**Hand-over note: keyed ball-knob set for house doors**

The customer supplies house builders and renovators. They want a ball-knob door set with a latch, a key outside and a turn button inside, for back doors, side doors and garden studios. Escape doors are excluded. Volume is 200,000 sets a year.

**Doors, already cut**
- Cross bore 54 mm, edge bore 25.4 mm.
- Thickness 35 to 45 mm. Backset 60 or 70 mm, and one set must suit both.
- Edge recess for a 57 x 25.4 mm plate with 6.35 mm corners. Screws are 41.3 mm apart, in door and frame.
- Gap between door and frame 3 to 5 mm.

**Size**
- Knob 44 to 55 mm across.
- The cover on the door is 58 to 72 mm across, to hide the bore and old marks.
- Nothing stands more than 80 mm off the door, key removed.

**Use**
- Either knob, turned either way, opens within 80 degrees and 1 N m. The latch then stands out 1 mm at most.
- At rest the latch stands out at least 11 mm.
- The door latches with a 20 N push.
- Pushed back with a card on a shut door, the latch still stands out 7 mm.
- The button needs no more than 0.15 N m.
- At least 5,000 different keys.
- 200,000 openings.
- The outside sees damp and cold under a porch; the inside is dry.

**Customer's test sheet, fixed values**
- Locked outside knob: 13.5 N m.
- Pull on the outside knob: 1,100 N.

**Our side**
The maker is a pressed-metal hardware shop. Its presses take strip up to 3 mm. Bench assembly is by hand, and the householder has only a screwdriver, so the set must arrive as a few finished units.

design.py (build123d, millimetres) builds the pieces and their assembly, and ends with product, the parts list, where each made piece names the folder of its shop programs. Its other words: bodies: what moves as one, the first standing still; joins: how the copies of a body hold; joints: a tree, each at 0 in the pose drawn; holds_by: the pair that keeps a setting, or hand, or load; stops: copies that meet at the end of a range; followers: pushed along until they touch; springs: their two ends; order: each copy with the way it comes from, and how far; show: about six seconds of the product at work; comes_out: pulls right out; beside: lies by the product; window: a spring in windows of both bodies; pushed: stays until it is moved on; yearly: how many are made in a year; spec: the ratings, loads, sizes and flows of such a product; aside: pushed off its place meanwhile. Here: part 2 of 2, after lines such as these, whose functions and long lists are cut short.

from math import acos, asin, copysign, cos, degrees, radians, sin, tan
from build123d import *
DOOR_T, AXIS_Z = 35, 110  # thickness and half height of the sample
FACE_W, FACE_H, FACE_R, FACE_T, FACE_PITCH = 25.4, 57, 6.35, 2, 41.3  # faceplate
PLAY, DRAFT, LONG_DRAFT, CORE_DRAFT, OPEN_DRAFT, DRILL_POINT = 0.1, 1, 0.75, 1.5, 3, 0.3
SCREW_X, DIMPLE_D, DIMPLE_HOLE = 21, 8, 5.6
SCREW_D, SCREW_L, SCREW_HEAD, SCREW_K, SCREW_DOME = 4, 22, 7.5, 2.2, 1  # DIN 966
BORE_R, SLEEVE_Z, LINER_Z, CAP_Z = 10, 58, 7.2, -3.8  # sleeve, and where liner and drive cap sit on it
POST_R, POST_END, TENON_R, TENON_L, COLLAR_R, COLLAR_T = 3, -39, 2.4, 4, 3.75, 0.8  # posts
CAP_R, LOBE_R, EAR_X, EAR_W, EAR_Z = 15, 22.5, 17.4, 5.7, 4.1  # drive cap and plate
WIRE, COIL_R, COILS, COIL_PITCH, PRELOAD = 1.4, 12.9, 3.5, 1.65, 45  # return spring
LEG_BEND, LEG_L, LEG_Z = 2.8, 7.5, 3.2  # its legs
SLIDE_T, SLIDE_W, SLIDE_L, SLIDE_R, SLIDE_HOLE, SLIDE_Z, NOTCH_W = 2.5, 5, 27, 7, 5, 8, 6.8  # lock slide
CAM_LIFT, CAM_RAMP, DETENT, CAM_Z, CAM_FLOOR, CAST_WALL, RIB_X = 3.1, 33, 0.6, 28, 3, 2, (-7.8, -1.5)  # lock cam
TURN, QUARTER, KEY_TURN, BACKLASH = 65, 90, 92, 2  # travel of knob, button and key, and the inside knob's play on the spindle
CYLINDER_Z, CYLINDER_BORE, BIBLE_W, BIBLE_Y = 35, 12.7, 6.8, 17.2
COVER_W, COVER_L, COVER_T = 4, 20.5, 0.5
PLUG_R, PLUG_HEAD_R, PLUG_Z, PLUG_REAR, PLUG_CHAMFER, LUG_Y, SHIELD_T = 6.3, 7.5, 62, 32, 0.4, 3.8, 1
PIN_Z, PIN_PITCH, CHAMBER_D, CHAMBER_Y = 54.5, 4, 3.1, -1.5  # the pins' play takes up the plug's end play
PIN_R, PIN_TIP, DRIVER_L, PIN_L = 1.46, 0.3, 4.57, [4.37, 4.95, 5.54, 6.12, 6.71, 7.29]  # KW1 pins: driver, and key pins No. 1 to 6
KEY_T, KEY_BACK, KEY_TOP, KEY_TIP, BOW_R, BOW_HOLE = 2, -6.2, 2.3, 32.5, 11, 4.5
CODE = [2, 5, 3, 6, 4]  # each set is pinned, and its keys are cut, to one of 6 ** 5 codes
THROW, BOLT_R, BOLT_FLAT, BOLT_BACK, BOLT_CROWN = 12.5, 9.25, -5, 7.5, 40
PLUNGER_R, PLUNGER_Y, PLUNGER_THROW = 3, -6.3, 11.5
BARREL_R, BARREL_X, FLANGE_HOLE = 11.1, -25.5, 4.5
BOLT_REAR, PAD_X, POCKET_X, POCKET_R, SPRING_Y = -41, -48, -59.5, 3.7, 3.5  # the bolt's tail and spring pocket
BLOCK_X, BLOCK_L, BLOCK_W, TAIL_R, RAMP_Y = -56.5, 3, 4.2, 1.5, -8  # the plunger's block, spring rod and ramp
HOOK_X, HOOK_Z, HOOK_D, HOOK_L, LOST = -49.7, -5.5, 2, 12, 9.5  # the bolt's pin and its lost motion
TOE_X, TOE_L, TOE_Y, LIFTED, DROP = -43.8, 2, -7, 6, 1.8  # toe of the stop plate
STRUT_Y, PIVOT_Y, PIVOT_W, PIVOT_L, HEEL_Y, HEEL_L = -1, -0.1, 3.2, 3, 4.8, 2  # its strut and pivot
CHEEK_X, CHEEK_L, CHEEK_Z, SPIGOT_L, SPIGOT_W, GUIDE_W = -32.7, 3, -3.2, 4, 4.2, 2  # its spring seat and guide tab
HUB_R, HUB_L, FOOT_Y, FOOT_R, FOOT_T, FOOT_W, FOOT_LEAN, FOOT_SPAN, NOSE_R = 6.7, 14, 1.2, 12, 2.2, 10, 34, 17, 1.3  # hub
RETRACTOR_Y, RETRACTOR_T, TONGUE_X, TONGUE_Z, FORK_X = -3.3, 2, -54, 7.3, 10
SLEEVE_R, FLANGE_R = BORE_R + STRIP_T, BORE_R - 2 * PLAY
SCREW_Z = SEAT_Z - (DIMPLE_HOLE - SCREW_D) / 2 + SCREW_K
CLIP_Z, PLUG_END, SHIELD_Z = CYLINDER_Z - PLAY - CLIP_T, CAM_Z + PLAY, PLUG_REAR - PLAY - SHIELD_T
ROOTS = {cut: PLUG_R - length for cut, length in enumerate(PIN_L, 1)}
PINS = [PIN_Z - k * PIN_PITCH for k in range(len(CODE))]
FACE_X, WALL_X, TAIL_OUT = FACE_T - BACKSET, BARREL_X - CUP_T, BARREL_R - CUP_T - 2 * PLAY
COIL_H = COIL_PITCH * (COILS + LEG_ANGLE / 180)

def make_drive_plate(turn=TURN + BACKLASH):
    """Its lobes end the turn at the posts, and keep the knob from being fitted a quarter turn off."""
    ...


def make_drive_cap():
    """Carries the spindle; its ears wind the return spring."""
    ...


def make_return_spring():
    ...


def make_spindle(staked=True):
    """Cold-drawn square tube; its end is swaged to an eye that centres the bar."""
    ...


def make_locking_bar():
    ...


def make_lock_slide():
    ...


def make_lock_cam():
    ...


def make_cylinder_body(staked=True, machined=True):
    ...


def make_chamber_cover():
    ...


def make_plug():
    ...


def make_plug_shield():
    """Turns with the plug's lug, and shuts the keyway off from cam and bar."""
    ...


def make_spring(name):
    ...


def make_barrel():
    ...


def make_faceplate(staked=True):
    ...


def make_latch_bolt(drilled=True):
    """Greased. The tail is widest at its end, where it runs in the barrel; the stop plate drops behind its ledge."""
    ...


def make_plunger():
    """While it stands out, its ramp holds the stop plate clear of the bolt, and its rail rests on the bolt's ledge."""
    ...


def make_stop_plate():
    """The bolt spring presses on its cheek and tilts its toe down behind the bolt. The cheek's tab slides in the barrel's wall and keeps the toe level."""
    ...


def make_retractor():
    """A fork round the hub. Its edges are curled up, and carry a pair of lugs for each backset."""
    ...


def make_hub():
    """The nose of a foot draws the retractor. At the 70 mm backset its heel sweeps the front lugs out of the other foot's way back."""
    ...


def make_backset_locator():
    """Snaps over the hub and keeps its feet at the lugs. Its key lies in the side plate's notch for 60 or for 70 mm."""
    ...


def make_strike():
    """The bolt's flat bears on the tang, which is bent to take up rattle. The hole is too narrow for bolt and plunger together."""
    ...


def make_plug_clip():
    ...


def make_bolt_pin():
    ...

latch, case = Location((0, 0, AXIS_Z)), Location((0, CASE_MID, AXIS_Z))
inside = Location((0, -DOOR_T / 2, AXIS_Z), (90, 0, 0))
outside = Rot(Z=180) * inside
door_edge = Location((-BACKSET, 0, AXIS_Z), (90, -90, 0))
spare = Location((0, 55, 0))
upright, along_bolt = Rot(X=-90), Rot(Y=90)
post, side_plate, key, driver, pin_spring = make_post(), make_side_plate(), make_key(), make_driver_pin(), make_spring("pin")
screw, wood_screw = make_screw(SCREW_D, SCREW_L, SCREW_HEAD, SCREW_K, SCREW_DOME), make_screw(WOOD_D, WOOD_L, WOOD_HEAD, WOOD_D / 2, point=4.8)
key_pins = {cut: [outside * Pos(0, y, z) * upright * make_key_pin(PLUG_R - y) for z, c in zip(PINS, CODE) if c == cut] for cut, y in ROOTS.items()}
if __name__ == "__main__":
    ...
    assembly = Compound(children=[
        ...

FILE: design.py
        inside * make_drive_plate(),  # Drive plate-1
        *[inside * Pos(x, 0, SCREW_Z) * screw for x in (-SCREW_X, SCREW_X)],  # Through screw
        *[outside * Pos(X=x) * post for x in (SCREW_X, -SCREW_X)],  # Post
        outside * make_drive_cap(),  # Drive cap-1
        outside * make_return_spring(),  # Return spring-1
        outside * make_spindle(),  # Spindle-1
        outside * make_locking_bar(),  # Locking bar-1
        outside * make_lock_cam(),  # Lock cam-1

        outside * Pos(Z=SLIDE_Z) * make_lock_slide(),  # Lock slide-1
        outside * Pos(Z=CAP_Z) * make_spring("lock"),  # Lock spring-1
        outside * make_cylinder_body(),  # Cylinder body-1
        outside * Pos(0, BIBLE_Y, PINS[2]) * upright * make_chamber_cover(),  # Chamber cover-1
        outside * make_plug(),  # Plug-1

        outside * Pos(Z=CLIP_Z) * make_plug_clip(),  # Plug clip-1
        outside * make_plug_shield(),  # Plug shield-1
        *key_pins[1],  # Shortest key pin
        *key_pins[2],  # Short key pin
        *key_pins[3],  # Middle key pin
        *key_pins[4],  # Long key pin
        *key_pins[5],  # Longer key pin
        *key_pins[6],  # Longest key pin
        *[outside * Pos(0, PLUG_R, z) * upright * driver for z in PINS],  # Driver pin
        *[outside * Pos(0, PLUG_R + DRIVER_L, z) * upright * pin_spring for z in PINS],  # Pin spring
        outside * key,  # Key-1
        latch * make_barrel(),  # Barrel-1
        latch * make_faceplate(),  # Faceplate-1
        latch * make_latch_bolt(),  # Latch bolt-1
        latch * make_plunger(),  # Plunger-1
        latch * make_stop_plate(),  # Stop plate-1
        latch * Pos(POCKET_X, SPRING_Y) * along_bolt * make_spring("bolt"),  # Bolt spring-1
        latch * Pos(BLOCK_X + BLOCK_L, PLUNGER_Y) * along_bolt * make_spring("plunger"),  # Plunger spring-1
        latch * Pos(HOOK_X, BOLT_FLAT + PLAY, HOOK_Z) * upright * make_bolt_pin(),  # Bolt pin-1
        latch * make_retractor(),  # Retractor-1
        latch * Pos(Y=FOOT_Y) * make_hub(),  # Hub-1
        *[case * Rot(X=angle) * side_plate for angle in (0, 180)],  # Side plate
        case * make_backset_locator(),  # Backset locator-1
        *[plate * Pos(Y=y) * wood_screw for plate in (door_edge, spare * Rot(Y=180)) for y in (-FACE_PITCH / 2, FACE_PITCH / 2)],  # Wood screw
        spare * make_strike(),  # Strike-1
    ])

GRADES = {1: "Shortest", 2: "Short", 3: "Middle", 4: "Long", 5: "Longer", 6: "Longest"}
PIN_NAMES = [f"{GRADES[cut]} key pin-{CODE[:k + 1].count(cut)}" for k, cut in enumerate(CODE)]
STACKS = list(zip(range(1, 6), PIN_NAMES, PINS, CODE))
X, Y, Z, NX, NY = [1, 0, 0], [0, 1, 0], [0, 0, 1], [-1, 0, 0], [0, -1, 0]


def out(z, up=0, x=0):
    """A point of the outside unit."""
    return [x, DOOR_T / 2 + z, AXIS_Z + up]


def put(way, travel, *copies):
    return {"put": list(copies), "from": way, "travel": travel}


def group(name, first, *steps):
    return {"group": name, "steps": [{"put": [first]}, *steps]}


def made(material, finish, *names, **words):
    return {name: {"folder": name.lower().replace(" ", "_").replace("-", "_"), "material": material, "finish": finish, **words} for name in names}


BLACK = "#1c1c1e paint"
product = {
    "name": "Keyed ball door knob set with turn button and deadlatch",
    "yearly": 200000,
    "pieces": {
        **made("steel DC01", BLACK, "Inside rose", "Outside rose", "Ball shell", "Knob shank", set=True),
        **made("steel DC01", BLACK, "Face cap"),
        **made("stainless steel 304", "stainless steel", "Strike"),  # polished, with no paint for the bolt to score
        **made("steel DC01", "zinc steel", "Side plate", set=True),
        **made("steel DC01", "zinc steel", "Barrel", "Stop plate", "Plug shield"),
        # The loaded pressings are of cold-forming strip S355MC, the spindle of precision tube E355
        **made("structural steel S355", BLACK, "Faceplate", set=True),
        **made("structural steel S355", "zinc steel", "Sleeve", "Spindle", set=True),
        **made("structural steel S355", "zinc steel", "Rose liner", "Drive cap", "Drive plate", "Lock slide"),
        **made("spring steel", "zinc steel", "Locking bar"),
        **made("cold-heading steel C10C", "zinc steel", "Post", set=True),
        **made("sintered steel", "blackened steel", "Hub"),  # low-alloy powder FL-4405, hardened and oiled
        **made("steel C45", "blackened steel", "Retractor"),
        **made("acetal (POM)", "white plastic", "Backset locator"),
        **made("zinc", BLACK, "Turn button"),
        **made("zinc", BLACK, "Cylinder body", set=True),
        **made("zinc", "zinc", "Lock cam"),
        **made("zinc", "chrome", "Latch bolt", "Plunger"),
        **made("brass C360", "brass", "Plug"),
        **made("brass C260", "brass", "Chamber cover"),
        **made("brass C260", "nickel", "Key"),  # without the spare that is packed
        **made("spring steel", "blackened steel", "C-ring", flexible=True),
        **made("spring steel", "blackened steel", "Return spring", "Lock spring", "Bolt spring", "Plunger spring"),
        **made("stainless steel 304", "stainless steel", "Pin spring"),
        **made("cherry", "rosewood stain", "Door sample"),
        "Through screw": {"bought": "DIN 966 raised countersunk screw M4x22, thread lock patch", "material": "steel", "finish": "zinc steel",
                          "threads": [{"male": True, "d": SCREW_D, "pitch": 0.7, "from": [0, 0, -2], "to": [0, 0, -SCREW_L]}]},
        "Wood screw": {"bought": "WOOD 4x20"},
        "Plug clip": {"bought": "DIN6799 9"},
        **{f"{GRADES[cut]} key pin": {"bought": f"KW1 bottom pin No. {cut}", "material": "brass", "finish": "brass"} for cut in CODE},
        "Driver pin": {"bought": "KW1 top pin", "material": "brass", "finish": "brass"},
        "Bolt pin": {"bought": "ISO 8752 roll pin 2x12", "material": "steel", "finish": "blackened steel"},
    },
    "bodies": {
        "door": ["Door sample-1"],
        # Inside knob and hub slide on the spindle, and button and cam on the bar, each with a few degrees of backlash
        "knobs": [*[f"{name}-{k}" for name in ("Ball shell", "Face cap", "Knob shank", "Sleeve", "C-ring") for k in (1, 2)], "Drive plate-1", "Drive cap-1",
                  "Spindle-1", "Hub-1", "Lock spring-1", "Cylinder body-1", "Chamber cover-1", *[f"Pin spring-{k}" for k, *_ in STACKS]],
        "button": ["Turn button-1", "Locking bar-1", "Lock cam-1"],
        "lock slide": ["Lock slide-1"],
        "plug": ["Plug-1", "Plug clip-1", "Plug shield-1"],
        "key": ["Key-1"],
        **{f"key pin {k}": [pin] for k, pin, *_ in STACKS},
        **{f"driver {k}": [f"Driver pin-{k}"] for k, *_ in STACKS},
        "retractor": ["Retractor-1"],
        "bolt": ["Latch bolt-1", "Bolt pin-1"],
        "plunger": ["Plunger-1", "Plunger spring-1"],  # the spring rides on its rod, but the rear end stays at the barrel's wall
        "stop plate": ["Stop plate-1"],
    },
    "joins": [
        ["Inside rose-1", "Rose liner-1", "crimp"], ["Outside rose-1", "Rose liner-2", "crimp"],
        *[[f"{a}-{k}", f"{b}-{k}", how] for k in (1, 2)
          for a, b, how in (("Ball shell", "Knob shank", "weld"), ("Ball shell", "Face cap", "crimp"),
                            ("Knob shank", "Sleeve", "stake"), ("C-ring", "Sleeve", "snap"))],
        ["Sleeve-1", "Drive plate-1", "stake"], ["Sleeve-2", "Drive cap-1", "stake"], ["Spindle-1", "Drive cap-1", "stake"],
        ["Post-1", "Rose liner-2", "stake"], ["Post-2", "Rose liner-2", "stake"], ["Cylinder body-1", "Chamber cover-1", "stake"],
        ["Plug clip-1", "Plug-1", "snap"], ["Bolt pin-1", "Latch bolt-1", "press"], ["Faceplate-1", "Barrel-1", "stake"],
        ["Side plate-1", "Barrel-1", "stake"], ["Side plate-2", "Barrel-1", "stake"], ["Side plate-1", "Side plate-2", "stake"],
    ],
    "joints": [  # the backset is set with the latch out of the door, and is no joint here
        {"name": "knob", "type": "hinge", "on": "door", "moves": "knobs", "at": out(0), "axis": Y, "range": [-TURN, TURN]},
        {"name": "retractor", "type": "slide", "on": "door", "moves": "retractor", "at": [BARREL_X, RETRACTOR_Y, AXIS_Z], "axis": X, "range": [0, THROW]},
        # The bolt slides in the barrel through its whole throw; pushed past its lost motion, it takes the retractor along
        {"name": "bolt", "type": "slide", "on": "retractor", "moves": "bolt", "at": [FACE_X, 0, AXIS_Z], "axis": X, "range": [0, LOST]},
        {"name": "plunger", "type": "slide", "on": "bolt", "moves": "plunger", "at": [FACE_X, PLUNGER_Y, AXIS_Z], "axis": X, "range": [0, THROW]},
        # The stop plate has no pin, but rocks on a tab in the barrel's wall
        {"name": "deadlock", "type": "hinge", "on": "door", "moves": "stop plate", "at": [WALL_X, PIVOT_Y, AXIS_Z + LIFTED], "axis": NY, "range": [0, 6]},
        {"name": "button", "type": "hinge", "on": "knobs", "moves": "button", "at": out(CAM_Z), "axis": Y, "range": [0, QUARTER],
         "holds_by": ["Lock slide-1", "Lock cam-1"]},
        {"name": "lock", "type": "slide", "on": "knobs", "moves": "lock slide", "at": out(SLIDE_Z), "axis": NY, "range": [0, CAM_LIFT]},
        # The plug turns only with the key home, and the key comes out only upright
        {"name": "plug", "type": "hinge", "on": "knobs", "moves": "plug", "at": out(PLUG_Z), "axis": Y, "range": [-KEY_TURN, KEY_TURN]},
        {"name": "key", "type": "slide", "on": "plug", "moves": "key", "at": out(PLUG_Z), "axis": Y, "range": [0, PLUG_Z - KEY_TIP], "comes_out": True},
        *[{"name": f"{name} {k}", "type": "slide", "on": on, "moves": f"{name} {k}", "at": out(z, PLUG_R), "axis": Z,
           "range": [CHAMBER_Y - PLAY - ROOTS[cut], KEY_TOP - ROOTS[cut]]}
          for name, on in (("key pin", "plug"), ("driver", "knobs")) for k, _, z, cut in STACKS],
    ],
    "stops": [
        # The drive plate meets the posts once its backlash on the spindle is taken up
        *[{"joint": "knob", "at": at, "between": [plate, f"Post-{k}"]} for at in (-TURN, TURN) for plate in ("Drive cap-1", "Drive plate-1") for k in (1, 2)],
        *[{"joint": "button", "at": at, "between": ["Turn button-1", "Sleeve-1"]} for at in (0, QUARTER)],
        *[{"joint": "bolt", "at": at, "between": ["Bolt pin-1", "Retractor-1"]} for at in (0, LOST)],
        {"joint": "plunger", "at": 0, "between": ["Plunger-1", "Latch bolt-1"]},
        {"joint": "plunger", "at": THROW, "between": ["Plunger-1", "Barrel-1"]},
        *[{"joint": "plug", "at": at, "between": ["Turn button-1", "Sleeve-1"]} for at in (-KEY_TURN, KEY_TURN)],  # through cam and bar
        {"joint": "key", "at": 0, "between": ["Key-1", "Plug-1"]},
    ],
    "followers": [
        {"joint": "retractor", "between": ["Retractor-1", "Hub-1"], "toward": -1},
        {"joint": "deadlock", "between": ["Stop plate-1", "Plunger-1", "Retractor-1", "Latch bolt-1"], "toward": 1},
        {"joint": "button", "between": ["Lock cam-1", "Plug-1"], "pushed": True},
        {"joint": "lock", "between": ["Lock slide-1", "Lock cam-1"], "toward": -1},
        *[{"joint": f"key pin {k}", "between": [pin, "Key-1", "Plug-1"], "toward": -1} for k, pin, *_ in STACKS],
        *[{"joint": f"driver {k}", "between": [f"Driver pin-{k}", pin, "Plug-1"], "toward": -1} for k, pin, *_ in STACKS],
    ],
    "springs": [
        # Both legs rest on the posts, and an ear of the drive cap lifts one or the other
        {"copy": "Return spring-1", "from": ["door", out(LEG_Z, POST_R + WIRE / 2, -SCREW_X)],
         "to": ["knobs", out(LEG_Z - COIL_H, POST_R + WIRE / 2, EAR_X)], "window": True},
        {"copy": "Bolt spring-1", "from": ["stop plate", [CHEEK_X, SPRING_Y, AXIS_Z]], "to": ["bolt", [POCKET_X, SPRING_Y, AXIS_Z]]},
        {"copy": "Plunger spring-1", "from": ["plunger", [BLOCK_X + BLOCK_L, PLUNGER_Y, AXIS_Z]], "to": ["door", [WALL_X, PLUNGER_Y, AXIS_Z]]},
        {"copy": "Lock spring-1", "from": ["knobs", out(CAP_Z)], "to": ["lock slide", out(SLIDE_Z)]},
        *[{"copy": f"Pin spring-{k}", "from": ["knobs", out(z, BIBLE_Y)], "to": [f"driver {k}", out(z, PLUG_R + DRIVER_L)]} for k, _, z, _ in STACKS],
    ],
    "order": [
        {"put": ["Door sample-1"]},
        group("latch", "Side plate-1", put(Y, 15, "Retractor-1"), put(Y, 15, "Hub-1"), put(Y, 15, "Backset locator-1"), put(Y, 15, "Side plate-2"),
              put(NX, 40, "Barrel-1"), put(NX, 45, "Stop plate-1"), put(NX, 45, "Bolt spring-1", "Plunger spring-1"),
              group("bolt", "Latch bolt-1", put(NY, 10, "Plunger-1")), put(NX, 30, "@bolt"), put(NY, 25, "Bolt pin-1"), put(NX, 20, "Faceplate-1")),
        put(NX, 100, "@latch"), put(NX, 25, "Wood screw-1", "Wood screw-2"),
        group("cylinder", "Cylinder body-1", put(Y, 40, "Plug-1"), put(Z, 25, "Plug clip-1"), put(Z, 25, *PIN_NAMES),
              *[put(Z, 20, *[f"{name}-{k}" for k, *_ in STACKS]) for name in ("Driver pin", "Pin spring")], put(Z, 5, "Chamber cover-1")),
        group("outside rose", "Rose liner-2", put(NY, 10, "Post-1", "Post-2"), put(Y, 15, "Outside rose-1")),
        group("spindle", "Drive cap-1", put(NY, 15, "Spindle-1")),
        group("outside ball", "Knob shank-2", put(Y, 20, "Ball shell-2")),
        group("outside unit", "@outside ball", {"put": ["@cylinder"], "path": [[0, 0, (FLANGE_R - BIBLE_Y) / 2 - COVER_T], [0, 40, 0]]},
              put(NY, 60, "Sleeve-2"), put(Y, 40, "Face cap-2"), put(NY, 45, "Plug shield-1"), put(NY, 45, "Locking bar-1"), put(NY, 120, "Lock cam-1"),
              put(NY, 120, "@outside rose"), put(Z, 10, "C-ring-2"),
              put(NY, 100, "Lock slide-1"), put(NY, 100, "Lock spring-1", "Return spring-1"), put(NY, 100, "@spindle")),
        put(Y, 100, "@outside unit"),
        group("inside rose", "Rose liner-1", put(NY, 15, "Inside rose-1")),
        group("inside ball", "Knob shank-1", put(NY, 20, "Ball shell-1")),
        group("inside unit", "@inside ball", put(Y, 60, "Sleeve-1"), put(NY, 30, "Turn button-1"), put(NY, 15, "Face cap-1"),
              put(Y, 30, "@inside rose"), put(Z, 10, "C-ring-1"), put(Y, 10, "Drive plate-1")),
        put(NY, 65, "@inside unit"),  # the screws come in under the ball, and the screwdriver leans past it
        *[{"put": [f"Through screw-{k}"], "path": [[0, -SCREW_L - 3 * PLAY, 0], [x, 0, 0]]} for k, x in ((1, -SCREW_X), (2, SCREW_X))],
        {**put(Y, 35, "Key-1"), "aside": {copy: [0, 0, KEY_TOP - ROOTS[cut]] for k, pin, _, cut in STACKS for copy in (pin, f"Driver pin-{k}")}},
        put(Z, 10, "Wood screw-3", "Wood screw-4"), put(Z, 25, "Strike-1"),
    ],
    "show": [
        {"move": {"knob": TURN}, "seconds": 0.9}, {"move": {"knob": -TURN}, "seconds": 1.4}, {"move": {"knob": 0}, "seconds": 0.6},
        {"move": {"bolt": LOST}, "seconds": 0.5}, {"move": {"bolt": 0, "plunger": LOST}, "seconds": 0.4},  # the door shuts
        {"move": {"button": QUARTER}, "seconds": 0.8}, {"move": {"plug": -QUARTER}, "seconds": 1},  # the button locks, the key frees
        {"move": {"plug": 0, "plunger": 0}, "seconds": 0.5},
    ],
    "beside": ["Strike-1", "Wood screw-3", "Wood screw-4"],
    "spec": {
        "use": "outdoor",  # only the outside unit is in the weather
        "mates": [["Faceplate-1", f"holes {FACE_PITCH}"], ["Strike-1", f"holes {FACE_PITCH}"]],
        "work": [{"drive": "knob", "by": "hand", "out": "retractor", "travel": 12}, {"drive": "button", "by": "finger", "out": "lock", "travel": CAM_LIFT}],
        "loads": [{"joint": "knob", "newton_metres": 13.5}, {"on": "Ball shell-2", "newtons": 1100, "way": Y}],
    },
}
